Hi, we need an electric prosthetic hand with its wrist: a left one, adult medium. It's for a group of prosthetics clinics that lend hands out for trials, so each one passes from wearer to wearer and gets knocked about every day. The wearer works it with muscle signals. Electrodes, controller and battery sit in the forearm and aren't ours. It should grip a 90 mm jar, pinch with 105 N, shut in under half a second, and not let go when the power does. The closed fingers must carry a 250 N bag and take 450 N when someone leans on the bent knuckles. A 12 kg tray on the fingers has to work too. If the hand is caught on something, a helper must be able to force it open without breaking it. Count on 300 grips a day for four years, in rain and at the sink, and quiet enough for a meeting.

With the wrist it may weigh 500 g, and measure 175 mm from plug end to fingertips and 90 mm across. The wearer has one other hand, and must turn the wrist with it in steps of 20° or finer, and take the hand off and put it on. The forearm's coupling is given. It takes a plug 34 mm across, runs on 3 mm balls on a 31.8 mm circle, and has ten teeth for slots 2.9 mm wide at the floor with 45° flanks. A four-pole coaxial pin of 7.6, 6, 4 and 2 mm brings plus, minus and the open and close signals. The pack is 7.2 V nominal, 6.5 to 8.2 V in use, and gives 8 A for moments.

We'll build 1,200 a year, and parts and assembly should stay under 1,400 euros. We're a precision turning, milling and gear shop. Our mills have three axes, and moulds have to be small and simple.

## Design

**What the tips ask of the drive**

Index and middle finger close against the thumb in a three-point pinch. Where the tips meet, the line of force passes 44 mm from the finger axis and 53 mm from the thumb axis. If the thumb turned as fast as the fingers, 105 N would ask 105 × 0.097 = 10.2 N m at the finger axis. It turns a little slower there, so this is on the safe side. With a 33 mm object between the tips the levers grow to 61 and 56 mm, and the same pinch asks about 12 N m.

Leaning on the knuckles, 28 mm from the axis, brings 450 × 0.0277 = 12.5 N m. A 250 N bag right at the tips, 61 mm out, brings 15 N m. The structure and whatever holds the grip must carry these. The motor need not.

**One motor, lying across the palm**

Separate motors for thumb and fingers would allow more grips. A second one adds 50 g to a hand of 452 g, which breaks the mass limit, and its cost and second power bridge work against the 1,400 euros. So one motor drives the fingers, and a link swings the thumb the opposite way. Ring and little finger bear no grip. They share one bow of 2 mm spring wire that moves with the middle finger.

Motor and gears in line along the forearm would need 34 + 28.6 = 63 mm, where base plate and finger pivot leave 48 mm. The hand would grow from 155 to about 170 mm, and the 5 mm left won't hold a right-angle gear pair. Laid across the palm, side by side and joined by a small toothed belt, they fit, and every shaft is parallel.

**Ratio and torque**

The ironless motor is 19 × 34 mm. A friction planetary (12.5), a toothed planetary (4), a spur pair (3) and a pinion on a toothed sector (4.2) give 632 to 1. At the 6.5 A limit the motor makes 29 mN m. With an assumed efficiency of 0.7 that is 0.029 × 632 × 0.7 = 12.8 N m at the fingers, against the 10.2 to 12 needed. What is left has to stretch the skin. The sector's teeth then carry 12.8 / 0.0168 = 760 N on a 9.5 mm face at module 0.8, so sector and pinion are hobbed and case-hardened.

**A first stage without teeth**

Metal teeth at 17,400 rpm are what one would hear across a table. The first stage therefore has a smooth 1.5 mm spindle, three 7.9 mm rollers and a thin ring that squeezes them. The ring is 0.07 mm undersize with a 1.1 mm wall, and presses each roller with an estimated 265 N. At a traction of 0.07 the stage carries 3 × 265 × 0.07 × 0.75 mm = 42 mN m, against 29. Two lugs hold the ring in the motor plate while it floats in the housing. Spindle, rollers and ring are hardened bearing steel, ground.

**Holding without current**

A self-locking worm would hold the grip, but it would halve the efficiency. The pinch would then ask 10.2 / (632 × 0.35) = 46 mN m, or about 10 A, and the pack gives 8. Instead a coil of 0.8 mm square wire sits in a fixed 15 mm bore. The motor's driver pulls it off the bore, and load coming back spreads it. It draws no current.

**Slipping before something breaks**

With the drive locked, a caught hand could break a tooth. The spur wheel is therefore a ring gripped between two bronze cones. Four disc springs of 254 N press with about 1,000 N, which the 30° cones turn into 2,000 N each. At a friction of 0.1 that gives 2 × 0.1 × 2,000 × 9.7 mm = 3.9 N m, and the clutch is set to 3.8. At the fingers this is 16 N m, above every rated load. Once the springs have settled by 0.2 mm it is 13. The nut sits on the hub, so the pinion shaft bears no clamping force.

**Levers and frame**

The levers are milled from 7075-T6, with flat blades 4 mm thick. At the first knuckle, 8.6 mm high with a 4 mm hole, the full pinch on one finger gives at most 105 × 42 = 4,400 N mm over 44 mm³, or 100 MPa. Half the bag at a fingertip gives about 120. The index lever hangs on a boss of the middle lever, outside the frame. The thumb's link is bronze and needs no bushes.

Two milled frame halves carry the digits, the pinion shaft and the gear cartridge. Each half's gear bores are cut in one set-up from the inner side, which suits three axes and keeps the gear centres true. Die casting would need a large tool and much the same boring afterwards.

**A wrist for one hand**

A release collar would need fingers to hold it back while the same hand pulls. This lock needs only a twist and a pull; the latch it still lacks adds a press to the twist, but none to the pull. Six sprung balls hold the hand in 24 clicks of 15°. Seven uneven lobes stand behind the ring that holds the plug's balls out in the coupling's race. At one angle, thumb down and palm outward, all the lobes meet notches, and the ring can slide back 1 mm. An estimated 40 to 80 N then snaps the hand off or on.

Leaning on the knuckles puts 450 × 0.106 = 48 N m on the wrist, which pulls with about 2,200 N under one side of the 22 mm hub nut. The nut is therefore tempered 42CrMo4 with a rounded thread relief. Crown and shoulder ring are hardened 420 stainless, with ground races.

**Skin, boards and leads**

The silicone shell is also the seal. Its groove squeezes the base plate's rim, and a tied cord secures it. It is pressed by hand in a small mould with a mandrel and two loose slides. The lip in the wrist's socket is silicone too, from a plain two-part mould. The TPU pads are injection moulded in simple tools.

Four supply leads run from the contact board through a potted window. The motor's leads pass a notch in the frame, so the motor goes in with them on. The thumb's four thin leads have a slack loop at its pivot. The main board reads a magnet on the finger shaft, a strain gauge and a slip sensor. It limits the current, and a resettable fuse on the motor ends a stall. Motor, bearings, pulleys, belt, disc springs and screws are bought.

**Assembly and service**

Fingers and clutch go into one frame half, and the other half closes over them. Thumb, index finger and board follow. Then the gear cartridge slides in from the little finger's side, and the motor unit after it. Base plate, wire bow and shell come next, and the wrist last, drawn on by one threaded ring. With the shell off, a clinic can change the motor unit, and a thin spanner reaches the clutch nut.

**Check against the brief**

- 90 mm jar: the blade ends part from 15 to 119 mm, so the tips open about 100 mm and it goes in. It meets the palm before its widest part is between the tips, so the skin's friction has to hold it: to be tested.
- 105 N pinch: 12.8 N m against 10.2 where the tips meet, but against 12 on a 33 mm object, which leaves little for the skin. To be tested, with the efficiency.
- Closing time: 0.34 s on a full battery and about 0.42 s at 6.5 V, before acceleration and the skin's pull. To be tested.
- Grip without power: by design; the coil's hold is to be tested.
- Bag, 250 N: met in the crook of the fingers, at 7 N m. Right at the tips it asks 15 N m against 16, and a settled clutch slips there: missed. The clutch needs disc springs that hold well over 15 N m at the fingers even when settled. That makes the hand harder to force open and loads the coil's bends more. It also lets 36 × 15 / 13 = 42 mN m reach the friction stage, which is all that this carries, so the setting has to be worked out for both.
- Leaning, 450 N on the knuckles: the clutch holds, 12.5 against 16 N m, but the 13 left once its springs have settled is too little to trust with a leaning body. At the very tips it slips from about 260 N, or 215 N once they have settled. I estimate 875 MPa in the hub nut's relief. The nut is tempered to a strength of 1,200 MPa, as only then does its steel yield near 1,080, and this is to be tested.
- Tray, 12 kg: held, at 7.1 N m. The motor gives only 4.9 N m continuously, so it lifts the tray for moments. Between the two driven fingers the tray sits 18 mm off the wrist's axis and twists it with 2.1 N m. The clicks hold about 0.7, so the wrist turns unless the other hand steadies the tray, and it turns under a bag or leaning off its axis too: missed. The wrist needs a latch at every click, freed by a press of the turning hand, that holds well over 450 × 0.018 = 8.1 N m; it has 48 g and about 10 mm to fit into, as all 20 mm that the brief leaves would lengthen the lever of a leaning body and bring the hub nut to 875 × 126 / 106 = 1,040 MPa. The model doesn't yet have this latch or the clutch's stronger disc springs, and no hand may be lent out before they are in.
- Forcing open: the clutch slips at roughly 110 to 180 N between the tips, depending on the opening and on how far its springs have settled, which is a hard pull. The bends of the lock's coil then see an estimated 1,100 MPa, to be tested. The stronger disc springs raise both by at least 15 / 13, to about 210 N and 1,270 MPa, so the test must be made with them in.
- Four years: 438,000 grips are 90 million spindle turns. I estimate 200 million before one spindle in ten fails, to be tested. Wear of 5 µm would cost about 14 % of the friction stage's torque. Skin, belt, thumb leads and the coil's bends, at 730 MPa in a full grip, must last as many grips: to be tested too.
- Daily knocks: not shown. Sideways, a finger's blade yields from about 500 × 12.3 / 42 = 146 N at its tip, which a fall can exceed. The blow has to be worked out and the blades thickened to suit, before drop tests.
- Change of wearer: the skin is to be tested with disinfectant.
- Noise: to be tested.
- Water: the shell is to be tested. The wrist's contacts are the weak spot at the sink, as an open socket would let water straight in. A silicone lip with a 7.3 mm hole therefore closes round the coupling's 7.6 mm pin, and the mouth ring clamps its rim. It is to be tested at the sink as the wrist turns. The six detent springs lie outside this lip and are plain spring steel: they must become stainless.
- Mass 452 g, length about 155 mm, width under 80 mm: met as modelled. The latch adds to mass and length, so both must be checked again with it.
- Wrist steps of 15°: met. One-handed removal: to be tested. The release angle has no extra resistance, so a hard pull there takes the hand off; it lies outside the usual range of use. A 250 N bag pulls harder than that, so the latch must also bar this angle until it is pressed a second time.
- Coupling and supply: met in size and current. The plug is 34 mm across, with 3 mm balls on a 31.8 mm circle and ten 2.9 mm slots with 45° flanks. The current stays at 6.5 A, of the pack's 8. The contacts are rigid rings of 7.6, 6, 4 and 2 mm, so it must still be asked whether the pin's poles are sprung.
- 1,400 euros: not costed. Parts and assembly have to be priced at 1,200 a year before release. The single motor, the passive wire fingers, the flat milled levers and the catalogue drive parts serve it.

design.py (build123d, millimetres) builds the pieces and their assembly, and ends with product, the parts list, where each made piece names the folder of its shop programs. Its other words: bodies: what moves as one, the first standing still; joins: how the copies of a body hold; joints: a tree, each at 0 in the pose drawn; after: joints that move first; holds_by: the pair that keeps a setting, or hand, or load; stops: copies that meet at the end of a range; loops: pins that close a linkage; couples: gears, screws, belts and cables; followers: pushed along until they touch; springs: their two ends; cables: drawn only; order: each copy with the way it comes from, and how far; show: about six seconds of the product at work; stands: false if it is held, hung or bolted down; mounted: what a wall, door or bench holds; planet: wheels on a carrier; part_of: the larger machine; limbs: a latch, tab or flap that bends as part of its piece; yearly: how many are made in a year; spec: the ratings, loads, sizes and flows of such a product; drives: what moves each axis; tools: tool points with their payload; tolerances: datums, sizes and fits that matter, by piece. Part 1 of 3:

FILE: design.py
"""Myoelectric prosthetic hand: left, size medium, with the quick-disconnect wrist.

One motor drives the index and middle finger, and a link swings the thumb against them.
The hand's frame: x across the palm toward the thumb, y along the forearm, z out of the back of the hand.
Pieces of the mechanism are drawn as seen from the thumb side: their X and Y are the hand's y and z, their Z is the hand's x.
Pieces of the wrist are drawn with Z pointing up the forearm from the outer face of the base plate.
"""

import math
from collections import namedtuple
from functools import cache

from build123d import *


def cos(degrees):
    return math.cos(math.radians(degrees))


def sin(degrees):
    return math.sin(math.radians(degrees))


def tan(degrees):
    return math.tan(math.radians(degrees))


def polar(radius, degrees):
    return Vector(radius * cos(degrees), radius * sin(degrees))


def bearing_of(vector):
    return math.degrees(math.atan2(vector.Y, vector.X))


def steps(start, *stages):
    """The (diameter, z) corners of a stepped shaft or bore, from each stage's diameter and end."""
    starts = [start, *(end for _, end in stages)]
    return [(d, z) for (d, end), begin in zip(stages, starts) for z in (begin, end)]


# A turned piece: corners (diameter, z[, radius of the hollow that ends there]) of its outside and its bore, its edge break,
# and its grooves and thread reliefs (diameter, from, to[, corner radius]). A thread is (diameter, pitch, from, to).
Turned = namedtuple("Turned", "outside bore edge grooves recesses", defaults=((), 0.2, (), ()))
Gear = namedtuple("Gear", "module teeth shift", defaults=(0,))
Thread = namedtuple("Thread", "d pitch start end")

PRESS, LIGHT_PRESS, BEARING_FIT, PLASTIC_PRESS = 0.02, 0.015, 0.005, 0.09  # interference: of a press fit, of a pin or a small hub, of a k5 or N7 bearing seat, of a knurl or barb in plastic
DOWEL_OVER, DOWEL_UNDER = 0.008, 0.01  # an m6 dowel stands over its size, and its seat is reamed under it
SQUEEZE = 0.2  # of the shell's rubber, by the base plate's rim from inside and by the cord from outside
GLUED = 0.02  # play of a seat that takes retaining compound
RUN, PIN_PLAY = 0.04, 0.05  # play of a running fit, and of a bronze eye over its pin's size
LEAD_IN = 0.3  # chamfer at the mouth of a seat
BACKLASH = 0.04  # taken off each gear's teeth
AXIS_Z = 72.8  # the wrist axis above the thumb's lowest point

# ---- Shell
SKIN = 2.2  # wall
WRIST = (58, 48)  # oval just beyond the cord
WRIST_ROWS = (-14, -5, 4)
CUFF, CUFF_TOP = (57.5, 48), (59.5, 48)  # ovals at the lip and at the cord
CUFF_Y = -9.2
CUFF_WALL, CUFF_ROUND = 1, 0.6
CORD_Y, CORD_D, CORD_GROOVE = 4.2, 0.7, (0.8, 1.3)  # groove: wide, deep
BASE_Y = 2.5  # outer face of the base plate
BASE = (52, 43)
BASE_T = 4
LIP, LIP_T = (48, 40.6), 1.8  # the lips that close over the plate's rim
# Control points of the sculpted palm, ring by ring from the wrist to the knuckles, each from the little finger's side to the thumb's.
BACK = [
    [(-31, 13, 4), (-29, 15, 15), (-21, 14, 21), (-10, 13, 23), (0, 13, 24), (10, 13, 24), (19, 13, 20), (26, 12, 13), (30, 11, 4)],
    [(-31, 22, 4), (-26, 22, 14), (-20, 23, 19), (-10, 23, 23), (0, 23, 24), (10, 23, 24), (20, 23, 21), (28, 22, 13), (32, 19, 2)],
    [(-37, 35, 3), (-32, 36, 14), (-22, 37, 19), (-11, 37, 23), (0, 37, 25), (11, 37, 25), (22, 37, 22), (31, 35, 14), (34, 30, -1)],
    [(-42, 48, 3), (-34, 49, 15), (-24, 50, 19), (-13, 51, 24), (-2, 52, 26), (9, 52, 26), (19, 52, 24), (30, 51, 19), (33, 50, 2)],
    [(-42, 57, 4), (-33, 57, 17), (-25, 58, 17), (-15, 61, 26), (-6, 63, 25), (5, 65, 30), (16, 64, 24), (27, 65, 26), (35, 64, 9)],
    [(-40, 66, 8), (-33, 66, 17), (-24, 64, 12), (-16, 70, 25), (-7, 72, 18), (4, 75, 31), (15, 76, 16), (24, 76, 25), (34, 75, 16)],
]
PALM = [
    [(-30, 12, -5), (-27, 12, -14), (-20, 12, -21), (-10, 12, -24), (0, 12, -25), (9, 12, -25), (18, 11, -22), (25, 11, -14), (30, 11, -5)],
    [(-32, 22, -7), (-29, 22, -18), (-21, 22, -26), (-11, 22, -29), (-3, 21, -30), (5, 21, -31), (14, 20, -30), (24, 18, -23), (31, 18, -11)],
    [(-37, 35, -8), (-32, 35, -19), (-23, 35, -27), (-14, 35, -29), (-7, 35, -31), (-3, 35, -33), (3, 33, -37), (17, 27, -37), (31, 27, -21)],
    [(-41, 49, -7), (-34, 49, -16), (-24, 49, -19), (-15, 50, -20), (-9, 52, -21), (-4, 55, -23), (3, 60, -26), (16, 62, -23), (31, 52, -14)],
    [(-41, 59, -4), (-33, 60, -12), (-23, 62, -13), (-14, 64, -14), (-5, 65, -15), (4, 67, -17), (14, 70, -17), (25, 69, -12), (33, 64, -1)],
    [(-39, 69, -2), (-32, 72, -7), (-23, 74, -3), (-14, 77, -6), (-5, 78, -1), (6, 80, -5), (16, 82, 0), (26, 79, -1), (33, 76, 8)],
]
LITTLE = [(-32, 75, 4.5, 14.5, 18), (-32, 82.5, 3.5, 17.5, 17.5), (-31, 89.5, -1.5, 15, 14.5), (-30, 98.5, -6.5, 15.5, 15.5), (-29, 103, -11.5, 15.5, 15.5), (-28, 106, -17, 14.5, 14.5)]
RING = [(-13.5, 81.5, 10, 16.5, 20), (-13, 89.5, 9, 17.5, 18.5), (-12, 98, -0.5, 16, 16), (-11, 107.5, -9, 16, 16), (-10, 112, -15.5, 16.5, 16.5), (-9.5, 115, -22.5, 15.5, 15)]
MIDDLE = [(6.5, 83.5, 12.5, 18.5, 21.5), (7.5, 92.5, 11, 18, 19.5), (8.5, 101.5, -1.5, 16.5, 16.5), (9, 110.5, -11, 16.5, 16.5), (9, 114, -17.5, 17, 17.5), (9, 117, -24.5, 16, 16)]
INDEX = [(26, 83.5, 12.5, 17.5, 19), (27.5, 93, 10, 16, 18), (28, 102, -1, 15, 14.5), (28.5, 112, -10, 15.5, 14.5), (27, 115, -18, 16, 15.5), (28, 120, -24, 15.5, 12.5)]
THUMB = [(18, 49.5, -33, 31, 30), (19, 55, -38.5, 27, 23.5), (20, 61, -45.5, 19, 18.5), (20, 73.5, -54, 16.5, 16.5), (20, 84.5, -62, 18.5, 18), (19, 93, -62.5, 18.5, 18), (20, 103.5, -67.5, 15, 12.5)]

# ---- Gear train
SECTOR, PINION = Gear(0.8, 42, -0.4), Gear(0.8, 10, 0.4)
WHEEL, OUTPUT = Gear(0.6, 42, -0.3), Gear(0.6, 14, 0.3)
SUN, PLANET, ANNULUS = Gear(0.3, 18), Gear(0.3, 18), Gear(0.3, 54)
SPINDLE_D, ROLLER_D = 1.5, 7.9
PULLEY_TEETH, BELT_TEETH, BELT_PITCH = 14, 36, 2
TRACK_D = SPINDLE_D + 2 * ROLLER_D
ROLLER_ORBIT = (SPINDLE_D + ROLLER_D) / 2
PLANET_ORBIT = SUN.module * (SUN.teeth + PLANET.teeth) / 2
BELT_CENTRES = BELT_PITCH * (BELT_TEETH - PULLEY_TEETH) / 2
SECTOR_RATIO, SPUR_RATIO = SECTOR.teeth / PINION.teeth, WHEEL.teeth / OUTPUT.teeth
PLANET_RATIO, ROLLER_RATIO = 1 + ANNULUS.teeth / SUN.teeth, 1 + TRACK_D / SPINDLE_D
RATIO = SECTOR_RATIO * SPUR_RATIO * PLANET_RATIO * ROLLER_RATIO  # 632 to 1
EFFICIENCY = 0.7
MOTOR_RPM, MOTOR_RATED, MOTOR_PEAK = 17400, 0.011, 0.029  # on a full battery, which gives 300 mm/s; N m, the peak at the bridge's limit of 6.5 A

# ---- Axes as (y, z)
ORIGIN = Vector(0, 0)
FINGER_AXIS, THUMB_AXIS = Vector(61, 6), Vector(52, -27.5)
TO_PINION, TO_CARTRIDGE, TO_MOTOR = 190, 246, 139
PINION_AXIS = FINGER_AXIS + polar(SECTOR.module * (SECTOR.teeth + PINION.teeth) / 2, TO_PINION)
CARTRIDGE_AXIS = PINION_AXIS + polar(WHEEL.module * (WHEEL.teeth + OUTPUT.teeth) / 2, TO_CARTRIDGE)
MOTOR_AXIS = CARTRIDGE_AXIS + polar(BELT_CENTRES, TO_MOTOR)
CLOSED, OPEN, OVERRUN = -21, 37.5, 1.5  # the fingers' angle from the relaxed position: the tips meet at -18 and are squeezed; the hard stop lies beyond open
CRANK, FINGER_CRANK_ANGLE, THUMB_CRANK_ANGLE = 11.5, -72, 127
FINGER_CRANK, THUMB_CRANK = polar(CRANK, FINGER_CRANK_ANGLE), polar(CRANK, THUMB_CRANK_ANGLE)
LINK_LINE = FINGER_AXIS + FINGER_CRANK - THUMB_AXIS - THUMB_CRANK

# ---- Frame
ULNAR_CHEEK, RADIAL_CHEEK = (-3, 0), (22, 25)
FOOT_X, POST_X, SPLIT_X, CRANKED_X = -9.5, -6, 10, 19
FOOT_Y, FOOT_HALF, PALMAR_FOOT_Z = BASE_Y + BASE_T, 16.5, -7
PILLARS = [Vector(25.8, 12.2), Vector(18, -13.3), Vector(37.4, -27.5)]
PILLAR_R, SPIGOT_D, SPIGOT_L, PILLAR_SEAT_X = 3.3, 4.5, 1.5, 19.5
SPIGOT_POSITION = 0.025  # the zone of each spigot and each seat
SPIGOT_PLAY = 2 * SPIGOT_POSITION  # room for both zones, so that all three spigots go in at once
PILLAR_HOLE, PILLAR_SEAT_D, BEARING_HOLE, PALM_STEP_X = 2.7, 4.7, 7.8, 3
PILLAR_THREAD = Thread(2.5, 0.45, SPLIT_X - SPIGOT_L, 2)
BOARD_POSTS, POST_R = [Vector(32, 6.5), Vector(55.5, -4.5)], 2.6
BASE_SCREWS, BASE_THREAD_L = [(x, z) for x in (-6, 6) for z in (-13, 13)], 5
BASE_PINS, BASE_PIN, BASE_PIN_DEPTH, BASE_PIN_SEAT = [(0, 13.5), (0, -11)], (2, 6), 4, 2.3  # uneven, so that the base plate fits one way only
PLATE_POSTS, PLATE_POST_R, PLATE_THREAD_L = [PILLARS[1], Vector(23, 12.2)], 2.3, 6
SADDLE_R, BEARING_BOSS_R, FINGER_EYE_R, THUMB_EYE_R = 12.2, 6.2, 6, 5
KEEPER_X, KEEPER_FLAT = -3, 14.3  # the screw that keeps the cartridge, and its seat from the cartridge's axis
LUG_T, LUG_CUTTER, LUG_CUTTER_OFF = 3, 50, 13.5
LEAD_NOTCH, LEAD_NOTCH_D = MOTOR_AXIS + polar(10.4, 141), 3.4  # open to the motor's bore: the motor slides in with its leads on
CHEEK_WINDOW, CHEEK_WINDOW_D = Vector(50.5, 4.5), 6
BUSH_L, BUSH_FLANGE = 3, 0.5
PIVOT_D, SMALL_PIVOT_D, BUSH_WALL, SLEEVE_WALL = 5, 4, 1, 0.5
BUSH, SMALL_BUSH = [Turned(steps(-BUSH_FLANGE, (d + 2 * BUSH_WALL + 2, 0), (d + 2 * BUSH_WALL + PRESS, BUSH_L)), steps(-BUSH_FLANGE, (d + PIN_PLAY, BUSH_L)), 0.15) for d in (PIVOT_D, SMALL_PIVOT_D)]
BETWEEN_BUSHES = (ULNAR_CHEEK[1] + BUSH_FLANGE + 0.1, RADIAL_CHEEK[0] - BUSH_FLANGE - 0.1)

# ---- Fingers, thumb and link, each from its own axis
SECTOR_X, SECTOR_RIM_X, SECTOR_RIM_R = (BETWEEN_BUSHES[0], 7.1), 10.1, 12.5  # the toothed rim is wider than the web
SECTOR_SPAN = (-49, 33)  # of its teeth, from the pinion's direction
SECTOR_HUB_R, SECTOR_HOLES, SECTOR_HOLE_D = 5.5, [polar(9.5, a) for a in (-40, -5, 30)], 4
BLADE_T, HUB_R, LINK_EYE_R, THUMB_TAIL_R = 4, 5, 3.8, 3
MIDDLE_X, INDEX_X = (SECTOR_X[1], SECTOR_X[1] + BLADE_T), (25.3, 25.3 + BLADE_T)
LEVER_SEAT_D, INDEX_BORE, MAGNET, MAGNET_X = 6, PIVOT_D + 0.03, (4, 2.5), -2.7
FINGER_SHAFT = Turned(steps(MAGNET_X - 0.8, (PIVOT_D - 0.01, SECTOR_X[0]), (PIVOT_D + LIGHT_PRESS, SECTOR_X[1]), (LEVER_SEAT_D + PRESS, BETWEEN_BUSHES[1] - 0.2), (PIVOT_D - 0.01, INDEX_X[1])),
                      [*steps(MAGNET_X - 0.8, (MAGNET[0] + 0.05, MAGNET_X)), (0, MAGNET_X), (0, INDEX_X[1])], 0.15)
# The middle lever's boss reaches past the frame, takes the end stop and carries the index lever on a spigot and a screw.
CROSS_ANGLE, CROSS_BOSS_R, CROSS_EYE_R, CROSS_EYE_OFF, CROSS_SPIGOT = 12.5, 4.25, 5.5, Vector(-0.3, 0.2), (6, 2)
CROSS_BOSS = polar(10.5, CROSS_ANGLE)
CROSS_THREAD = Thread(4, 0.7, INDEX_X[0] - CROSS_SPIGOT[1], 16.2)
OPEN_STOP = FINGER_AXIS + polar(CROSS_BOSS.length, CROSS_ANGLE + OPEN + OVERRUN)  # a cradle in the radial frame takes the boss here
STOP_TIP, STOP_HEEL = (OPEN_STOP + polar(5.55, 130), 1.2), (FINGER_AXIS + polar(9, 102), 4)
TANG_R, TANG_TAPER = 2, 6.5  # a blade's end in its pad
# Blades: centre, half height and bend radius at each knuckle (minus: it bends the other way).
FINGER_BLADE = [(ORIGIN, HUB_R, 0), (Vector(27, 6), 4.3, 13), (Vector(48, -13.5), 3.1, 18), (Vector(55, -25.5), TANG_R, 0)]
THUMB_BLADE = [(ORIGIN, 5.2, 0), (Vector(8, -16), 4.8, -20), (Vector(30, -32.5), 3.3, -20), (Vector(45, -37), TANG_R, 0)]
FINGER_HOLES = [(20, 4), (26.5, 4), (33, 4), (39.5, 3.5), (45.5, 3), (51, 3), (56.5, 2.5)]  # way along the blade, diameter
THUMB_HOLES = [(13, 4), (21, 4), (29, 4), (36.5, 3.5), (43.5, 2.5)]
THUMB_HUB_X = (SPLIT_X + LUG_T + BUSH_FLANGE + 0.1, BETWEEN_BUSHES[1])
THUMB_X = (THUMB_HUB_X[1] - BLADE_T, THUMB_HUB_X[1])
LINK_X, LINK_WAIST, LINK_PINS = (16, 19), 4.5, (3, 4)  # pins: thumb, fingers
FORK_X, FORK_CUTTER, FORK_CUTTER_OFF = (LINK_X[0] - 0.1, LINK_X[1] + 0.1), 32, 10
LINK_PIN = Turned(steps(THUMB_HUB_X[0], (LINK_PINS[0] - GLUED, THUMB_HUB_X[1]), (3.9, THUMB_HUB_X[1] + 0.4)), edge=0.15)  # slides in up to its head
FINGER_PAD, THUMB_PAD, CORE_TIP = (9, 7), (10.5, 8), (8, 7)  # diameter, length of its skirt
PAD_PIN, PAD_PIN_BACK = (1.5, 8), 2  # a spring pin through pad and blade, behind the centre of the blade's end
PAD_SEAT = 4  # of the skirt that the shell grips
SENSOR = (7, 1)  # long, thick
# Ring and little finger share one bow of spring wire, whose bend is bonded in a slot of the middle lever. They bear no grip, and spring back from 20 N.
CORE_D, CORE_BEND, CORE_SLOT, CORE_DEPTH = 2, 3, 2.1, 6
LITTLE_CORE_AT = polar(9.5, -33)
RING_CORE_AT = LITTLE_CORE_AT + polar(6.5, 70)
RING_CORE = [(-13, *tuple(FINGER_AXIS + RING_CORE_AT)[:2]), (-13, 88, 9), (-11, 106.5, -8), (-9.5, 114, -20.5)]
LITTLE_CORE = [(-31, *tuple(FINGER_AXIS + LITTLE_CORE_AT)[:2]), (-32, 82, 3), (-30, 98.5, -6.5), (-28.5, 105, -15)]
CLIP_T, CLIP_GROOVE = 0.6, 3.2  # DIN 6799 3.2
THUMB_PIN = Turned(steps(SPLIT_X - 1.7, (SMALL_PIVOT_D - 0.02, RADIAL_CHEEK[1] + 1.7)), grooves=[(CLIP_GROOVE, SPLIT_X - 0.7, SPLIT_X - 0.05), (CLIP_GROOVE, RADIAL_CHEEK[1] + 0.05, RADIAL_CHEEK[1] + 0.7)])

# ---- Pinion shaft and slip clutch
# The wheel is a ring whose ground V ridge is gripped between two bronze cones. The hub carries the nut, so the shaft has no thread and none of the clamping force.
# Four soft disc springs press with 1000 N on the flat top of their curve: the stack may settle by 0.2 before the wheel slips under the full grip's 3.1 N m.
# The greased clutch is run in on the bench and then set to slip at 3.8 N m. With the shell off, a thin spanner reaches the nut from the back of the hand.
PINION_X, SQUARE_X, WHEEL_X = (BETWEEN_BUSHES[0], SECTOR_RIM_X + 0.5), (11.2, BETWEEN_BUSHES[1]), (13.4, 17.4)
PINION_TIP_D, OUTPUT_TIP_D = 10.1, 9.8  # topped, so that their hard tips are 0.4 modules wide or more
SQUARE, SQUARE_FILLET, SHAFT_D = 5.1, 0.5, 6.6
HUB_SQUARE, HUB_FLATS = SQUARE + 0.05, 10.1  # the hub is bonded on the shaft's square, and the disc slides on the hub's hexagon
RIDGE_D, RIDGE_X, CONE_ANGLE, CONE_L = 18.6, (14.45, 14.7), 30, 1.3
CLUTCH_HUB_D, HUB_FLANGE_X, HUB_STEP_D, HEXAGON_X, DISC_X = 11.5, 13, 15, (14.9, 16.5), 16.1
THRUST_WASHER = (20, 14, 0.5)  # DIN 988: outside, inside, thick
DISC_SPRING = (20, 10.2, 0.5, 0.66)  # DIN 2093 C: outside, inside, thick, high as fitted
SPRINGS_X = [DISC_X + THRUST_WASHER[2] + k * DISC_SPRING[2] for k in range(4)]
NUT_X = (SPRINGS_X[-1] + DISC_SPRING[3], BETWEEN_BUSHES[1] - 0.1)
NUT_D, NUT_FLATS = 13.2, 12
CLUTCH_THREAD = Thread(10, 0.75, 18.1, NUT_X[1])


def tip_d(gear):
    return round(gear.module * (gear.teeth + 2 + 2 * gear.shift), 2)


def cone(x):
    """The corner (diameter, x) on the clutch's cone at either side of the ridge."""
    return round(RIDGE_D + 2 * tan(CONE_ANGLE) * max(RIDGE_X[0] - x, x - RIDGE_X[1]), 3), x


CONE_ENDS = (cone(RIDGE_X[0] - CONE_L), cone(RIDGE_X[1] + CONE_L))
CONE_D = CONE_ENDS[0][0]
PINION_SHAFT = Turned(steps(ULNAR_CHEEK[0], (PIVOT_D - RUN, PINION_X[0]), (PINION_TIP_D, PINION_X[1]), (SHAFT_D - RUN, SQUARE_X[1]), (SMALL_PIVOT_D - RUN, RADIAL_CHEEK[1])))
WHEEL_RIDGE = [*map(cone, (WHEEL_X[0], *RIDGE_X)), CONE_ENDS[1]]
SPUR_WHEEL = Turned(steps(WHEEL_X[0], (tip_d(WHEEL), WHEEL_X[1])), [*WHEEL_RIDGE, *steps(CONE_ENDS[1][1], (DISC_SPRING[0] + 0.5, WHEEL_X[1]))], 0.1)
CLUTCH_DISC = Turned([cone(RIDGE_X[1]), *steps(CONE_ENDS[1][1], (CONE_D, DISC_X), (THRUST_WASHER[1] - 0.05, HEXAGON_X[1]))], steps(RIDGE_X[1], (HUB_STEP_D + 0.4, HEXAGON_X[0] + 0.25), (HUB_FLATS, HEXAGON_X[1])), 0.1)
CLUTCH_HUB = Turned([*steps(PINION_X[1], (CLUTCH_HUB_D, HUB_FLANGE_X), (CONE_D, CONE_ENDS[0][1])), cone(RIDGE_X[0]), *steps(RIDGE_X[0], (HUB_STEP_D, HEXAGON_X[0]), (CLUTCH_HUB_D, HEXAGON_X[1]), (CLUTCH_THREAD.d, NUT_X[1]))],
                    steps(PINION_X[1], (SHAFT_D, SQUARE_X[0] + SQUARE_FILLET + 0.1), (SQUARE, NUT_X[1])), 0.15)
NUT_THREAD = CLUTCH_THREAD._replace(start=NUT_X[0])
CLUTCH_NUT = Turned(steps(NUT_X[0], (NUT_D, NUT_X[1])), steps(NUT_X[0], (CLUTCH_THREAD.d, NUT_X[1])), 0.1)

# ---- Drive cartridge
HOUSING_D, SEAT_D, TRACK_SEAT_D, LOCK_D = 21, 19.3, 19.8, 15
PLATE_X, PLATE_SPIGOT, PLATE_HOLE = (-19, -16.5), 1, 5.8
ROLLER_X, TRACK_X, DRIVER_X, LOCK_X = (-15.2, -10.3), (-15.3, -10.2), (-10.1, -8.4), (-8.3, -2.3)
LOCK_BEARING_X, ANNULUS_X, PLANET_X, CARRIER_X, CAP_X, OUTPUT_X = -1.7, (1.7, 5.5), (1.9, 5.6), (5.8, 7.8), (8.1, 12.1), (13.1, 17.4)
B683, B684 = (3, 7, 3), (4, 9, 4)  # bore, outside, width
AXLE_D, AXLE_L, KEEPER_HOLE = 2, 5.8, (2.6, 1.7)
HOUSING = Turned(steps(PLATE_X[1] + 0.05, (HOUSING_D + 1, POST_X), (HOUSING_D, CAP_X[1])),
                 steps(PLATE_X[1] + 0.05, (TRACK_SEAT_D, DRIVER_X[0]), (16.4, LOCK_X[0]), (LOCK_D, LOCK_X[1]), (13, LOCK_BEARING_X), (B683[1] - BEARING_FIT, LOCK_BEARING_X + B683[2]), (6.2, ANNULUS_X[0]), (SEAT_D, CAP_X[1])))
# The thin ring floats in the housing and is the rollers' spring: they bend it, and each presses with 265 N, which is 1850 MPa on the spindle. Two lugs in the motor plate take its torque.
# Rings are paired with rollers to 0.005. Warm traction grease (0.07) carries 42 mN m and fresh grease 53; the full grip asks 29, and the clutch slips at 36.
TRACK_PRELOAD, TRACK_WALL, TRACK_LUG = 0.07, 1.1, (1.9, 2, 1)  # lug: wide, high, and the blend at its root, which flexes with the ring
# A gap in the plate's pilot clears the blends, and a closed slot under it takes the lug's flanks. Each: wide, from and to (from the axis), top and floor.
LUG_SLOTS = [(4, 8, HOUSING_D / 2, (PLATE_X[1] + PLATE_SPIGOT, PLATE_X[1])), (2, 8, 9.8, (PLATE_X[1], TRACK_X[0] - TRACK_LUG[1] - 0.3))]
LUG_ANGLES, LUG_EAR_OFF, LUG_EAR_R = (90, 270), 5, 6.5  # the plate's rim swells round each slot
FRICTION_RING = Turned(steps(TRACK_X[0] - TRACK_LUG[1], (TRACK_D - TRACK_PRELOAD + 2 * TRACK_WALL, TRACK_X[1])), steps(TRACK_X[0] - TRACK_LUG[1], (TRACK_D - TRACK_PRELOAD, TRACK_X[1])), 0.25)  # its chamfer leads it over the rollers
ROLLER = Turned(steps(ROLLER_X[0], (ROLLER_D, ROLLER_X[1])), steps(ROLLER_X[0], (AXLE_D + 2 * SLEEVE_WALL, ROLLER_X[1])), 0.1)
ROLLER_SLEEVE = Turned(steps(ROLLER_X[0], (AXLE_D + 2 * SLEEVE_WALL + PRESS, ROLLER_X[1])), steps(ROLLER_X[0], (AXLE_D + PIN_PLAY + PRESS, ROLLER_X[1])), 0.1)  # pressing closes its bore
AXLE = Turned(steps(0, (AXLE_D + LIGHT_PRESS, AXLE_L)), edge=0.15)
PULLEY_X, BELT_W = (PLATE_X[0] - 6, PLATE_X[0]), 4
SPINDLE = Turned([*steps(PULLEY_X[0], (B683[0] + BEARING_FIT, PLATE_X[0] + B683[2]), (4.2, ROLLER_X[0] - 0.2), (SPINDLE_D, ROLLER_X[1] - 0.3)), (SPINDLE_D - 0.3, ROLLER_X[1] + 0.1)], edge=0.15)  # pushed in by its own end as it turns, its cone spreads the rollers
DOG_R, DOG_END, DOG_TOP, WING_R, LOST_MOTION, PILOT_D = (3.4, 5.9), 108, LOCK_BEARING_X - 0.25, 6.2, 4, 2.5  # the dogs reach 0.5 past the far tang
LOCK_DRIVER = Turned(steps(DRIVER_X[0], (LOCK_D + 0.6, DRIVER_X[1]), (2 * DOG_R[1], DOG_TOP)), steps(DRIVER_X[0], (PILOT_D, DRIVER_X[1]), (2 * DOG_R[0], DOG_TOP)), 0.1)
ROTOR_HUB_D, SUN_BORE = 6, 2.5
LOCK_ROTOR = Turned(steps(DRIVER_X[0], (PILOT_D - RUN, DRIVER_X[1] + 0.15), (2 * WING_R, DOG_TOP), (4.2, LOCK_BEARING_X), (B683[0] - GLUED, PLANET_X[0]), (SUN_BORE + LIGHT_PRESS, PLANET_X[1])), edge=0.15)
LOCK_PRELOAD = 45  # degrees by which the free coil is unwound: greased, it holds twice the 0.32 N m at which the clutch slips
# The wire is square: inside a tang's bend the full grip brings 730 MPa, and the slipping clutch 1100.
LOCK_WIRE, LOCK_PITCH, LOCK_TURNS, TANG_ANGLE, TANG_TIP_R, TANG_BEND = 0.8, 0.86, 5, 60, 4.3, 1.2
SUN_GEAR = Turned(steps(PLANET_X[0], (tip_d(SUN), PLANET_X[1])), steps(PLANET_X[0], (SUN_BORE, PLANET_X[1])), 0.1)
PLANET_GEAR = Turned(steps(PLANET_X[0], (tip_d(PLANET), PLANET_X[1])), steps(PLANET_X[0], (AXLE_D + PIN_PLAY, PLANET_X[1])), 0.1)
ANNULUS_RING = Turned(steps(ANNULUS_X[0], (SEAT_D + PRESS, ANNULUS_X[1])), steps(ANNULUS_X[0], (15.75, ANNULUS_X[1])), 0.1)
# The output pinion slides on with retaining compound. A cross pin in the slot of its outer hub takes the torque and keeps it on.
OUTPUT_HUB_D, OUTPUT_HUB_X, CROSS_PIN, CROSS_PIN_X, OUTPUT_TURN = 6.6, 18.8, (1.2, 6), 18.15, TO_CARTRIDGE - 180
OUTPUT_SLOT = (CROSS_PIN[0] + RUN, CROSS_PIN_X - CROSS_PIN[0] / 2 - RUN)  # wide, floor
CARRIER = Turned(steps(CARRIER_X[0], (15, CARRIER_X[1]), (5.4, CAP_X[0]), (B684[0] + BEARING_FIT, OUTPUT_HUB_X), (B684[0] - 0.012, CRANKED_X + B684[2])))  # its end slides into the frame's bearing
END_CAP = Turned(steps(CAP_X[0], (SEAT_D + PRESS, CAP_X[1]), (HOUSING_D - 0.2, CAP_X[1] + 0.6)), steps(CAP_X[0], (B684[1] - BEARING_FIT, CAP_X[1]), (BEARING_HOLE, CAP_X[1] + 0.6)), 0.15)
OUTPUT_PINION = Turned(steps(CAP_X[1], (5.4, OUTPUT_X[0]), (OUTPUT_TIP_D, OUTPUT_X[1]), (OUTPUT_HUB_D, OUTPUT_HUB_X)), steps(CAP_X[1], (B684[0] + BEARING_FIT + GLUED, OUTPUT_HUB_X)), 0.15)  # its inner hub stops on the bearing
MOTOR_D, MOTOR_L, MOTOR_SHAFT, MOTOR_PILOT, MOTOR_PCD = 19, 34, 2, 6, 12
MOTOR_BORE, MOTOR_THREAD = MOTOR_D + 0.2, Thread(2, 0.4, 0, 3.5)
MOTOR_SCREWS = [polar(MOTOR_PCD / 2, a) for a in (60, 180, 300)]
MOTOR_TAGS, MOTOR_TAG = [polar(5.5, a) for a in (75, 105)], (1.5, 0.5, 2)  # wide, thick, high
# A resettable fuse on the motor's back is in series with the winding, so it carries the freewheeling current too.
# It passes a grip's 6.5 A for a second, and opens within 3 s of a stall, when the winding has warmed by 21 K.
FUSE, FUSE_SPAN, FUSE_TAB = (3.5, 5, 1), 8, 0.2  # wide, long, thick; over its tabs; a tab's thickness
FUSE_AT = MOTOR_AXIS + MOTOR_TAGS[1] - Vector(0, MOTOR_TAG[1] / 2)
GUARD_R, GUARD_GAP, GUARD_WALL, GUARD_FLANGE = 5.9, 0.6, 1.2, 1.5  # inside, round the pulleys and over them


# ---- Main board and cover
def in_board(point):
    """A point of the frame as the board has it: from the finger axis, X toward the wrist, Y toward the back of the hand."""
    return Vector(FINGER_AXIS.X - point.X, point.Y - FINGER_AXIS.Y)


BOARD_T = 1
BOARD_RIM = [(ORIGIN, 5.5), (Vector(6, -15), 2.5), (Vector(12.5, -15), 2.5), (Vector(20, -11.5), -5), (Vector(29.5, -4), 2.5), (Vector(29.5, 9), 2.5), (Vector(4, 9), 2.5)]
BOARD_TAB = [(Vector(16.2, 12.6), -1.1), (Vector(14, 14), 1), (Vector(9, 14), 1), (Vector(6.8, 12.6), -1.1)]  # holds the button up under the shell
BOARD_HOLES = [in_board(post) for post in BOARD_POSTS]
SUPPLY_PLUG, MOTOR_PLUG, THUMB_PLUG, BUTTON = Vector(25.15, 6.55), Vector(22.65, -1.75), Vector(11.8, -12), Vector(11.5, 13.25)
PLUG_PITCH, PLUG_SIDE, PLUG_BACK, PLUG_LATCH, PLUG_H = 2.5, 1.74, 2.74, (5.2, 4.6), 12  # Molex Nano-Fit, from its row of pins; latch: wide, reach
THUMB_PLUG_SIZE, THUMB_PLUG_OFF = (2.9, 6, 6), Vector(-0.45, 0)  # JST SH, and its body from its place on the board
BUTTON_SIZE, BUTTON_STEM, BUTTON_TRAVEL = (3.5, 2.9, 1.35), (1.7, 0.65, 1.1), 0.2  # Panasonic EVQP7A
COVER_WALL, COVER_ROOM, COVER_GAP, COVER_DRAFT, COVER_BOSS_D, PLUG_ROOM, TAB_NOTCH = 1.2, 3.5, 0.25, 1, 4.4, 0.3, (9.6, 2.9)
COVER_RELIEF_R = HOUSING_D / 2 + 0.8  # clears the cartridge's shoulder
BUTTON_GUARD = (12.2, 16)  # two ribs, from the cover's wall to 0.65 over the button's stem: a knock lands on them

# ---- Wrist
RING_THREAD, HUB_THREAD = Thread(36, 0.75, 1.5, 6.2), Thread(20, 0.75, 17, 22.8)
BASE_BLANK = Turned(steps(-BASE_T, (BASE[0] + 1, 0), (39, RING_THREAD.end)), [(0, 0), *steps(0, (RING_THREAD.d, RING_THREAD.end))], 0.3, recesses=[(36.2, 0, RING_THREAD.start)])
BASE_POCKET, BASE_POCKET_DEPTH, BASE_RIB = (47, 38), 2.2, 10.5
CONTACT_BOARD_D, CONTACT_SCREWS, CONTACT_EAR_R, CONTACT_HOLE = 15.2, [Vector(x, 0) for x in (-9.7, 9.7)], 2.4, 1.8
CONTACT_RINGS = [(0, 1.9), (2.25, 3.6), (3.95, 5.3), (5.65, 7)]
LEAD_ANGLE, LEAD_WINDOW = 146, (9, 5)
LEAD_WINDOW_AT = polar(11.6, LEAD_ANGLE)
LEAD_CHANNEL = 4  # the window runs on outward in the plate's inner face
# The four supply leads are soldered into the contact board, and bend away from the motor inside the potted window
POWER_LEAD, SIGNAL_LEAD = 1.3, 0.8  # AWG 20 and 26, thin-walled ETFE
SUPPLY_LEADS = [(POWER_LEAD, "red"), (SIGNAL_LEAD, "white"), (SIGNAL_LEAD, "yellow"), (POWER_LEAD, "black")]
LEADS_AT, LEAD_PITCH, LEAD_HOLE, LEAD_BEND, LEAD_TURN = polar(11.3, LEAD_ANGLE), 2, 1.1, 4, 60
CONTACT_LEADS = [LEADS_AT + polar(LEAD_PITCH * (k - 1.5), LEAD_ANGLE - 90) for k in range(4)]
FILM_T = 0.5  # between the contact board and the base plate
CONTACT_Z = FILM_T + BOARD_T
FOOT_D, NECK_D, WRIST_SPIGOT_D, SOCKET_D = 34.8, 32, 26, 16.6
FLANGE_Z, NECK_Z, COLLAR_Z, BALL_Z, CROWN_Z = (6.5, 8), 10, (12, 14.5), 20.5, (24.6, 26.2)
BALLS, BALL_D, BALL_ORBIT, BALL_HOLE = 20, 3, 15.9, 2.85
SOCKET_Z, FOOT_NOTCH = (10.5, 24), (5.8, 2)
# The twist lock
# The coupling's teeth hold the crown, and two dogs tie shoulder ring and collar to it. The hand turns in them from click to click, and six sprung balls hold it with 0.7 N m.
# Seven lobes of the body stand behind the shoulder ring and keep the ball race shut under any load. They are so uneven that four or more bear at every click but one.
# At that one, thumb down and palm outward, all meet their notches. Only the wave spring then backs the ring, and a pull or push of 40 to 80 N
# sinks the balls down its cone, flush with the cage: the hand snaps off or on, and a twist either way locks it.
CLICKS, RELEASE_ANGLE, RELEASE, END_PLAY = 24, 90, 1, 0.05
CLICK = 360 / CLICKS
LOBE_ANGLES = [CLICK * k for k in (0, 2, 5, 9, 13, 16, 19)]
LOBE_D, LOBE_ROOT_D, LOBE_R, LOBE_BLEND, LOBE_Z = 29, 26.2, 2.5, 1.6, 16.3
RING_NOTCH_D, RING_NOTCH_ORBIT, RING_NOTCH_DEPTH = 6, 11.75, RELEASE + 0.2
COLLAR_SPIGOT_D, NOSE_D, NOSE_Z, NOSE_CONE = 31, 27.8, 22, 35
RING_DOG_W, RING_DOG_Z, DOG_HOLES, DOG_HOLE_D = 2, 23.8, [polar(13.5, a) for a in (90, 270)], 2.5
DIMPLES = [polar(11.5, CLICK * (k + 0.5)) for k in range(CLICKS)]
DETENTS, DETENT_D, DETENT_HOLE, DIMPLE_D = DIMPLES[::4], 2, 2.05, 1.5
DETENT_WIRE, DETENT_SPRING_D, DETENT_COILS, DETENT_FITTED, DETENT_FREE = 0.35, 1.9, 11, 6, 8  # 7.4 N each
DIMPLE_Z = HUB_THREAD.end + END_PLAY  # the crown's inner face
DETENT_Z = DIMPLE_Z + DIMPLE_D / 2 - DETENT_D / 2 / sin(45)  # a ball's centre, as it sits in a dimple
DETENT_FLOOR, DETENT_LIFT = DETENT_Z - DETENT_D / 2 - DETENT_FITTED, round(DETENT_Z + DETENT_D / 2 - DIMPLE_Z, 2)
HUB_SEAT_Z = HUB_THREAD.start - 1.5  # the hub nut bottoms here, and leaves the crown free to turn
WAVE_SPRING, WAVES = (33, 29.2, 0.25), 3  # outside, inside, thick
WRIST_BODY = Turned(steps(0, (FOOT_D, 2), (NECK_D, NECK_Z), (LOBE_D, LOBE_Z - END_PLAY), (WRIST_SPIGOT_D - RUN, HUB_THREAD.end)),
                    steps(0, (28, 7), (15, SOCKET_Z[0]), (SOCKET_D + 0.1, HUB_SEAT_Z), (HUB_THREAD.d, HUB_THREAD.end)), 0.2, recesses=[(20.2, HUB_SEAT_Z, HUB_THREAD.start)])
LOCK_RING = Turned(steps(2, (RING_THREAD.d, FLANGE_Z[0]), (40, FLANGE_Z[1])), steps(2, (NECK_D + 0.2, FLANGE_Z[1])), 0.3, [(35, FLANGE_Z[0] - 1.2, FLANGE_Z[0])])
LOCK_RING_THREAD = RING_THREAD._replace(start=FOOT_NOTCH[1], end=FLANGE_Z[0] - 1.2)
LOCK_NOTCHES, LOCK_NOTCH = range(15, 360, 60), (18.1, 11, 1.6)  # floor radius, width, corner
COLLAR = Turned(steps(COLLAR_Z[0], (36, COLLAR_Z[1]), (COLLAR_SPIGOT_D + 2 * PRESS, LOBE_Z - 0.2)), steps(COLLAR_Z[0], (LOBE_D + 0.2, LOBE_Z - 0.2)), 0.35)
COLLAR_NOTCHES, COLLAR_NOTCH = (115, 235, 355), (17.2, 2.5)
RACE_D, RACE_R, RACE_LAND = 2 * BALL_ORBIT - BALL_D - RUN, 1.55, 31
RACE_REACH = math.sqrt(RACE_R ** 2 - (RACE_D / 2 + RACE_R - RACE_LAND / 2) ** 2)
CAGE = Turned(steps(18, (34, 25.4)), steps(18, (32.8, 24.8), (32, 25.4)), 0.15)  # its lip keeps the balls from riding back with the ring
RACE_FOOT = (RACE_D + 2 * RACE_R * (1 - cos(NOSE_CONE)), BALL_Z - RACE_R * sin(NOSE_CONE))  # the hollow runs out into the cone here
CONE_FOOT = (NOSE_D, RACE_FOOT[1] + (RACE_FOOT[0] - NOSE_D) / 2 / tan(NOSE_CONE))
SHOULDER_RING = Turned([(33.6, COLLAR_Z[1]), (33.6, 15.8), (RACE_LAND, 18), (RACE_LAND, BALL_Z - RACE_REACH), (*RACE_FOOT, RACE_R), CONE_FOOT, (NOSE_D, RING_DOG_Z)],
                       steps(COLLAR_Z[1], (COLLAR_SPIGOT_D, LOBE_Z), (WRIST_SPIGOT_D + 0.6, LOBE_Z + RING_NOTCH_DEPTH), (WRIST_SPIGOT_D, RING_DOG_Z)), 0.15)
RING_NOTCHES = [polar(RING_NOTCH_ORBIT, a - RELEASE_ANGLE) for a in LOBE_ANGLES]
CROWN_RACE = [(RACE_D + 2 * RACE_R * (1 - cos(a)), BALL_Z + RACE_R * sin(a)) for a in (60, 88)]  # the balls bear here when the hand is pulled
CROWN = Turned([CROWN_RACE[0], (*CROWN_RACE[1], RACE_R), *steps(CROWN_RACE[1][1], (32.6, 24.5), (31.8, CROWN_Z[1]))],
               steps(CROWN_RACE[0][1], (NOSE_D + 0.4, NOSE_Z), (WRIST_SPIGOT_D, DIMPLE_Z), (HUB_THREAD.d + 0.1, CROWN_Z[0]), (22.6, CROWN_Z[1])))
CROWN_TEETH, CROWN_SLOT, CROWN_FLANK = 10, 2.9, 45
CROWN_HOLES, CROWN_HOLE = [polar(13.5, a) for a in (0, 108, 180, 288)], (1.2, 1)
# The hub nut's head holds the crown against all of the wrist's bending, so the nut is of tempered steel and the relief in its neck is rounded
HUB_NUT_THREAD, HUB_RELIEF_R = HUB_THREAD._replace(start=17.5, end=CROWN_Z[0] - 1.5), 0.5
HUB_NUT = Turned([*steps(HUB_SEAT_Z, (19, HUB_NUT_THREAD.start), (HUB_THREAD.d, CROWN_Z[0]), (22, 25.2)), (18, 26.3), (18, 26.7)], steps(HUB_SEAT_Z, (SOCKET_D + 0.1, 25.55), (16.2, 26.7)), 0.15,
                 [(19, HUB_NUT_THREAD.end, CROWN_Z[0], HUB_RELIEF_R)])
HUB_NOTCHES, HUB_NOTCH_D = [Vector(x, 0) for x in (-10.5, 10.5)], 1.5  # for a pin spanner, which turns clear of the crown's teeth
MOUTH_SEAT = (13, 24.9)  # of the seal, in the mouth ring's inner face: diameter, floor
MOUTH_RING = Turned(steps(SOCKET_Z[1], (SOCKET_D, 25.5), (16.1, 26.5)), [*steps(SOCKET_Z[1], MOUTH_SEAT, (11, 25.2)), (15, 26.5)], 0.1)
# The seal's lip closes round the coupling's 7.6 pin, with room behind it to give. It is drawn as fitted: its rim is moulded 0.2 higher, and the mouth ring squeezes it.
MOUTH_SEAL = Turned(steps(SOCKET_Z[1], (MOUTH_SEAT[0] - 0.1, MOUTH_SEAT[1])), steps(SOCKET_Z[1], (9.6, 24.4), (7.3, MOUTH_SEAT[1])), 0.1)
# The coaxial contacts from the mouth inward: outside, bore, floor, and where each one's spring pins stand.
CONTACTS = [(14, 7.6, 22, [polar(6.2, a) for a in (90, 270)]), (10.4, 6, 19, [polar(4.4, a) for a in (30, 210)]), (6.8, 4, 16, [polar(2.7, 330)]), (3.4, 2, 12.5, [ORIGIN])]
CONTACT_T, CENTRE_FLOOR, SPRING_PIN_D, SPRING_PIN_GIVE = 2, 1, 1, 1
TAIL_D, TAIL_HOLE = 0.6, 0.65  # each spring pin's tail is soldered into its contact before the two are pressed in
CONTACT_SLEEVES = [*(Turned(steps(z, (d + PLASTIC_PRESS, z + CONTACT_T)), steps(z, (bore, z + CONTACT_T)), 0.1) for d, bore, z, _ in CONTACTS[:3]),
                   *(Turned(steps(z, (d + PLASTIC_PRESS, z + CENTRE_FLOOR + CONTACT_T)), [(0, z + CENTRE_FLOOR), *steps(z + CENTRE_FLOOR, (bore, z + CENTRE_FLOOR + CONTACT_T))], 0.1) for d, bore, z, _ in CONTACTS[3:])]
SOCKET_BODY = Turned(steps(SOCKET_Z[0], (SOCKET_D, SOCKET_Z[1])), [(0, CONTACTS[3][2]), *steps(CONTACTS[3][2], *[(c[0], end) for c, end in zip(CONTACTS[::-1], (16, 19, 22, SOCKET_Z[1]))])], 0.1)

# ---- Sketch helpers

def tangents(wheels):
    """The straight runs from each circle (centre, radius) to the next, with the circles on their left; a negative radius is a hollow."""
    runs = []
    for (a, ra), (b, rb) in zip(wheels, wheels[1:]):
        normal = (b - a).normalized().rotate(Axis.Z, -math.degrees(math.acos((ra - rb) / (b - a).length)))
        runs.append((a + normal * ra, b + normal * rb))
    return runs


def runs_and_arcs(runs):
    """Each straight run but the last, and the arc that leads on to the next."""
    return [edge for (start, end), (onward, _) in zip(runs, runs[1:]) for edge in (Edge.make_line(start, end), Edge.make_tangent_arc(end, end - start, onward))]


def outline(*wheels):
    """A face whose rim runs counter-clockwise round circles, tangent from each to the next."""
    return Face(Wire(runs_and_arcs(tangents(wheels + wheels[:2]))))


def knuckles(blade):
    """The centre of each of a blade's bends, with its half height and bend radius."""
    for (before, *_), (centre, half, bend), (after, *_) in zip(blade, blade[1:], blade[2:]):
        right = ((centre - before).normalized() + (after - centre).normalized()).normalized().rotate(Axis.Z, -90)
        yield centre + right * bend, half, bend


def blade_rim(blade):
    """The circles for outline() that go out along one edge of a blade, round its tip and back along the other."""
    out, back = ([(centre, half + side * bend) for centre, half, bend in knuckles(blade)] for side in (-1, 1))
    tip, half, _ = blade[-1]
    return [*out, (tip, half), *back[::-1]]


def tip_angle(blade):
    """The direction in which a blade ends."""
    (centre, _), (tip, _) = blade_rim(blade)[len(blade) - 3:len(blade) - 1]
    return math.degrees(math.atan2(tip.Y - centre.Y, tip.X - centre.X) - math.asin(blade[-2][2] / (tip - centre).length))


def blade_holes(blade, holes):
    """A blade's lightening holes, midway between its edges, and the hole for its pad's pin."""
    runs = tangents([(blade[0][0], 0), *((centre, -bend) for centre, _, bend in knuckles(blade)), (blade[-1][0], 0)])
    middle = Wire([*runs_and_arcs(runs), Edge.make_line(*runs[-1])])
    return [(middle @ (along / middle.length), d) for along, d in (*holes, (middle.length - PAD_PIN_BACK, PAD_PIN[0]))]


def disc(centre, d):
    return Face(Wire.make_circle(d / 2, Plane(centre)))


def polygon(*corners):
    return Face(Wire.make_polygon([Vector(c) for c in corners]))


def wedge(radius, start, end):
    """A pie slice between two angles."""
    a, b = polar(radius, start), polar(radius, end)
    return Face(Wire([Edge.make_line(ORIGIN, a), Edge.make_three_point_arc(a, polar(radius, (start + end) / 2), b), Edge.make_line(b, ORIGIN)]))


def flank(gear, inner, outer, backlash):
    """Points (radius, half angle) up one involute flank, pressure angle 20 degrees."""
    pitch = gear.module * gear.teeth / 2
    base = pitch * cos(20)
    involute = lambda r: math.degrees(math.tan(a := math.acos(min(base / r, 1))) - a)
    half = math.degrees((gear.module * (math.pi / 2 + 2 * gear.shift * sin(20) / cos(20)) - backlash) / (2 * pitch)) + involute(pitch)
    low = max(base, inner)
    radii = [inner] * (low - inner > 0.02) + [low + (outer - low) * share for share in (0, 0.2, 0.55, 1)]
    return [(r, half - involute(r)) for r in radii]


def teeth(gear, internal=False):
    """The face of a spur gear with a tooth on +X; internal: the opening of a ring gear, with a gap on +X."""
    pitch = gear.module * gear.teeth / 2
    inner, outer = (pitch - gear.module, pitch + 1.25 * gear.module) if internal else (tip_d(gear) / 2 - 2.25 * gear.module, tip_d(gear) / 2 + 0.01)
    side, edges, step = flank(gear, inner, outer, -BACKLASH if internal else BACKLASH), [], 360 / gear.teeth
    for k in range(gear.teeth):
        rising, falling = [polar(r, k * step - a) for r, a in side], [polar(r, k * step + a) for r, a in side[::-1]]
        edges += [Edge.make_spline(rising), Edge.make_three_point_arc(rising[-1], polar(outer, k * step), falling[0]), Edge.make_spline(falling),
                  Edge.make_line(falling[-1], polar(side[0][0], (k + 1) * step - side[0][1]))]
    return Face(Wire(edges))


def contour(part):
    """The corners (radius, z, hollow) of a turned piece's half section, up the outside and down the bore, its square outer edges broken."""
    bore = part.bore or [(0, part.outside[0][1]), (0, part.outside[-1][1])]
    bore = [(0, part.outside[0][1]), *bore] if bore[0][1] > part.outside[0][1] else bore
    corners, broken = [(p[0] / 2, p[1], p[2] if len(p) > 2 else 0) for p in [*part.outside, *bore[::-1]]], []
    for before, corner, after in zip(corners[-1:] + corners, corners, corners[1:] + corners[:1]):
        here = Vector(corner[:2])
        back, on = Vector(before[:2]) - here, Vector(after[:2]) - here
        if corner[0] and not corner[2] and not after[2] and abs(back.dot(on)) < 1e-9 and on.cross(back).Z > 0 and min(back.length, on.length) > 2.4 * part.edge:
            broken += [(*tuple(here + leg.normalized() * part.edge)[:2], 0) for leg in (back, on)]
        else:
            broken.append(corner)
    return broken


def half_section(part):
    """The face in the XZ plane that is revolved to give a turned piece."""
    corners, edges = contour(part), []
    for (r0, z0, _), (r1, z1, hollow) in zip(corners[-1:] + corners, corners):
        a, b = Vector(r0, 0, z0), Vector(r1, 0, z1)
        sag = hollow and hollow - math.sqrt(hollow ** 2 - (b - a).length ** 2 / 4)
        edges.append(Edge.make_three_point_arc(a, (a + b) / 2 + Vector(z0 - z1, 0, r1 - r0).normalized() * sag, b) if hollow else Edge.make_line(a, b))
    face = Face(Wire(edges))
    for (d, start, end, *radius), far in [*((g, 50) for g in part.grooves), *((g, 0) for g in part.recesses)]:
        groove = polygon((d / 2, 0, start), (far, 0, start), (far, 0, end), (d / 2, 0, end))
        face = face.cut(groove.fillet_2d(*radius, groove.vertices()) if radius else groove).faces()[0]
    return face


def layer(sketch, span, mode=Mode.ADD):
    """Extrudes a sketch between two heights."""
    extrude(Pos(0, 0, min(span)) * sketch, amount=abs(span[1] - span[0]), dir=(0, 0, 1), mode=mode)


def holes(places, d, span, lead_in=0):
    """Round holes along Z from the first height to the second, with a chamfer at the mouth."""
    mouth, floor = span
    way = math.copysign(lead_in, floor - mouth)
    for place in places:
        layer(disc(place, d), span, Mode.SUBTRACT)
        if lead_in:
            add(Solid.make_cone(d / 2 + lead_in, d / 2, lead_in, Plane(place + Vector(0, 0, mouth), z_dir=(0, 0, way))), mode=Mode.SUBTRACT)


def side_hole(at, along, d, depth):
    add(Solid.make_cylinder(d / 2, depth, Plane(at, z_dir=along)), mode=Mode.SUBTRACT)


def turned(part):
    with BuildPart() as piece:
        revolve(half_section(part), Axis.Z)
    return piece.part


def toothed(part, gear, span):
    """A turned blank with teeth cut between two heights."""
    with BuildPart() as piece:
        revolve(half_section(part), Axis.Z)
        layer(disc(ORIGIN, tip_d(gear) + 2).cut(teeth(gear)), span, Mode.SUBTRACT)
    return piece.part


def bent_wire(corners, radius):
    with BuildLine() as path:
        FilletPolyline(*corners, radius=radius)
    return path.wire()


# ---- Shell

def mix(points, weights=None):
    """The weighted mean of some points."""
    weights = weights or [1] * len(points)
    return tuple(sum(w * p[k] for p, w in zip(points, weights)) / sum(weights) for k in range(3))


def digit_rings(rows):
    """Six control points round each section of a digit, and a small last ring that domes its tip."""
    *_, before, last = (Vector(r[:3]) for r in rows)
    rows = [*rows, (*(last + (last - before).normalized() * 0.4 * rows[-1][4]), rows[-1][3] / 2, rows[-1][4] / 2)]
    centres = [Vector(r[:3]) for r in rows]
    for (*_, wide, high), centre, a, b in zip(rows, centres, centres[:1] + centres, centres[1:] + centres[-1:]):
        up = Vector(1, 0, 0).cross(b - a).normalized()
        across = (b - a).normalized().cross(up)
        yield [tuple(centre + across * 0.6 * wide * cos(t) + up * 0.6 * high * sin(t)) for t in (150, 90, 30, -30, -90, -150)]


def hand_cage():
    """The quads of the hand's control cage: bands between the rings, and a cap on each end."""
    band = lambda a, b: [(a[k - 1], a[k], b[k], b[k - 1]) for k in range(len(a))]
    cap = lambda r: [(r[k], r[k + 1], r[-k - 2], r[-k - 1]) for k in range(len(r) // 2 - 1)]
    rings = [[(-0.51 * WRIST[0] * cos(t), y, 0.51 * WRIST[1] * sin(t)) for t in range(10, 360, 20)] for y in WRIST_ROWS]
    rings += [back + palm[::-1] for back, palm in zip(BACK, PALM)]
    thumb_root = rings[-3][9:12][::-1] + rings[-4][9:12]
    finger_roots = [rings[-1][k:k + 3] + rings[-1][15 - k:18 - k] for k in (0, 2, 4, 6)]
    quads = cap(rings[0][::-1]) + [q for a, b in zip(rings, rings[1:]) for q in band(a, b) if not set(q) <= set(thumb_root)]
    for root, rows in zip([*finger_roots, thumb_root], (LITTLE, RING, MIDDLE, INDEX, THUMB)):
        tube = [root, *digit_rings(rows)]
        quads += [q for a, b in zip(tube, tube[1:]) for q in band(a, b)] + cap(tube[-1])
    return quads


def eased(quads, face_pull, edge_pull):
    """Each corner drawn toward the faces and edges round it (Catmull-Clark)."""
    fans, moved = {}, {}
    for q in quads:
        for k in range(4):
            fans.setdefault(q[k], []).append((mix(q), mix((q[k], q[k - 1]))))
    for corner, fan in fans.items():
        moved[corner] = mix([corner, *map(mix, zip(*fan))], [len(fan) - 3, face_pull, edge_pull])
    return moved


def subdivided(quads):
    """Every quad split in four, keeping its first corner first."""
    corner, beside, finer = eased(quads, 1, 2), {}, []
    for q in quads:
        for k in range(4):
            beside[q[k - 1], q[k]] = mix(q)
    edge = lambda a, b: mix([min(a, b), max(a, b), *sorted((beside[a, b], beside[b, a]))])
    for a, b, c, d in quads:
        ab, bc, cd, da, centre = edge(a, b), edge(b, c), edge(c, d), edge(d, a), mix((a, b, c, d))
        finer += [(corner[a], ab, centre, da), (ab, corner[b], bc, centre), (da, centre, cd, corner[d]), (centre, bc, corner[c], cd)]
    return finer


def bezier_poles(p):
    """The poles of the quartic through five evenly spaced points."""
    near = (-13, 48, -36, 16, -3)
    return [p[0], mix(p, near), mix(p, (13, -64, 120, -64, 13)), mix(p[::-1], near), p[4]]


@cache
def hand_form(wall=0):
    """The sculpted hand as one smooth solid; with a wall, the room inside it."""
    quads = subdivided(subdivided(hand_cage()))
    spot, normal, faces = eased(quads, 4, 4), {}, []
    for q in quads:
        a, b, c, d = (Vector(spot[p]) for p in q)
        for p in q:
            normal[p] = normal.get(p, Vector()) + (c - a).cross(d - b).normalized()
    for first in range(0, len(quads), 16):
        grid = [[None] * 5 for _ in range(5)]
        for k, q in enumerate(quads[first:first + 16]):
            u, v = k // 4 % 2 * 2 + k % 2, k // 8 * 2 + k // 2 % 2
            for p, (i, j) in zip(q, ((u, v), (u + 1, v), (u + 1, v + 1), (u, v + 1))):
                grid[i][j] = tuple(Vector(spot[p]) - normal[p].normalized() * wall)
        rows = [bezier_poles(column) for column in zip(*map(bezier_poles, grid))]
        faces.append(Face.make_bezier_surface(list(zip(*rows))))
    return Solid(Shell(faces))


def oval(y, size, less=0):
    return Face(Wire(Edge.make_ellipse(size[0] / 2 - less, size[1] / 2 - less, Plane.XZ.offset(-y))))


@cache
def shell_outside():
    wide, deep = CORD_GROOVE
    with BuildPart() as cuff:
        loft([oval(CUFF_Y, CUFF), oval(CORD_Y - wide / 2, CUFF_TOP)])
        fillet(cuff.faces().sort_by(Axis.Y)[0].edges(), CUFF_ROUND)
    with BuildPart() as form:
        add(hand_form())
        split(bisect_by=Plane.XZ.offset(-CORD_Y - wide / 2), keep=Keep.BOTTOM)
        extrude(oval(CORD_Y + wide / 2, WRIST, deep), amount=wide)  # floor of the cord's groove
        add(cuff.part)
    return form.part


def blade_end(axis, blade, span):
    """The place of a pad: Z runs out of the blade's end."""
    tip = axis + blade[-1][0]
    return Plane((sum(span) / 2, tip.X, tip.Y), x_dir=(-1, 0, 0), z_dir=(0, cos(tip_angle(blade)), sin(tip_angle(blade)))).location


FINGER_ENDS, THUMB_END = [blade_end(FINGER_AXIS, FINGER_BLADE, span) for span in (MIDDLE_X, INDEX_X)], blade_end(THUMB_AXIS, THUMB_BLADE, THUMB_X)
CORE_ENDS = [Plane(core[-1], z_dir=Vector(core[-1]) - Vector(core[-2])).location for core in (RING_CORE, LITTLE_CORE)]


@cache
def shell_room():
    with BuildPart() as room:
        add(hand_form(SKIN))
        split(bisect_by=Plane.XZ.offset(-FOOT_Y - LIP_T), keep=Keep.BOTTOM)
        extrude(oval(FOOT_Y + LIP_T, LIP), amount=BASE_T + 2 * LIP_T)
        extrude(oval(FOOT_Y, BASE, SQUEEZE), amount=BASE_T)  # groove for the base plate's rim
        extrude(oval(BASE_Y - LIP_T, CUFF, CUFF_WALL), amount=BASE_Y - LIP_T - CUFF_Y)
        for place, (d, skirt) in [(THUMB_END, THUMB_PAD), *((end, FINGER_PAD) for end in FINGER_ENDS), *((end, CORE_TIP) for end in CORE_ENDS)]:  # solid tips, each with a tight seat for its pad
            tip = Solid.make_cylinder(9, 16, Plane.XY.offset(-PAD_SEAT)).cut(pad_body((d - PLASTIC_PRESS, skirt)))
            add(place * tip, mode=Mode.SUBTRACT)
    return room.part


def make_shell():
    with BuildPart() as shell:
        add(shell_outside())
        add(shell_room(), mode=Mode.SUBTRACT)
    return shell.part


def make_cord():
    with BuildPart() as cord:
        path = oval(CORD_Y, WRIST, CORD_GROOVE[1] + SQUEEZE - CORD_D / 2).outer_wire()
        with BuildSketch(Plane(path @ 0, z_dir=path % 0)):
            Circle(CORD_D / 2)
        sweep(path=path)
    return cord.part


# ---- Frame

ULNAR_THROUGH, RADIAL_THROUGH = (SPLIT_X, FOOT_X), (SPLIT_X - SPIGOT_L, RADIAL_CHEEK[1])
BUSH_D, SMALL_BUSH_D = PIVOT_D + 2 * BUSH_WALL, SMALL_PIVOT_D + 2 * BUSH_WALL


def band(y0, y1, z0, z1):
    return polygon((y0, z0), (y1, z0), (y1, z1), (y0, z1))
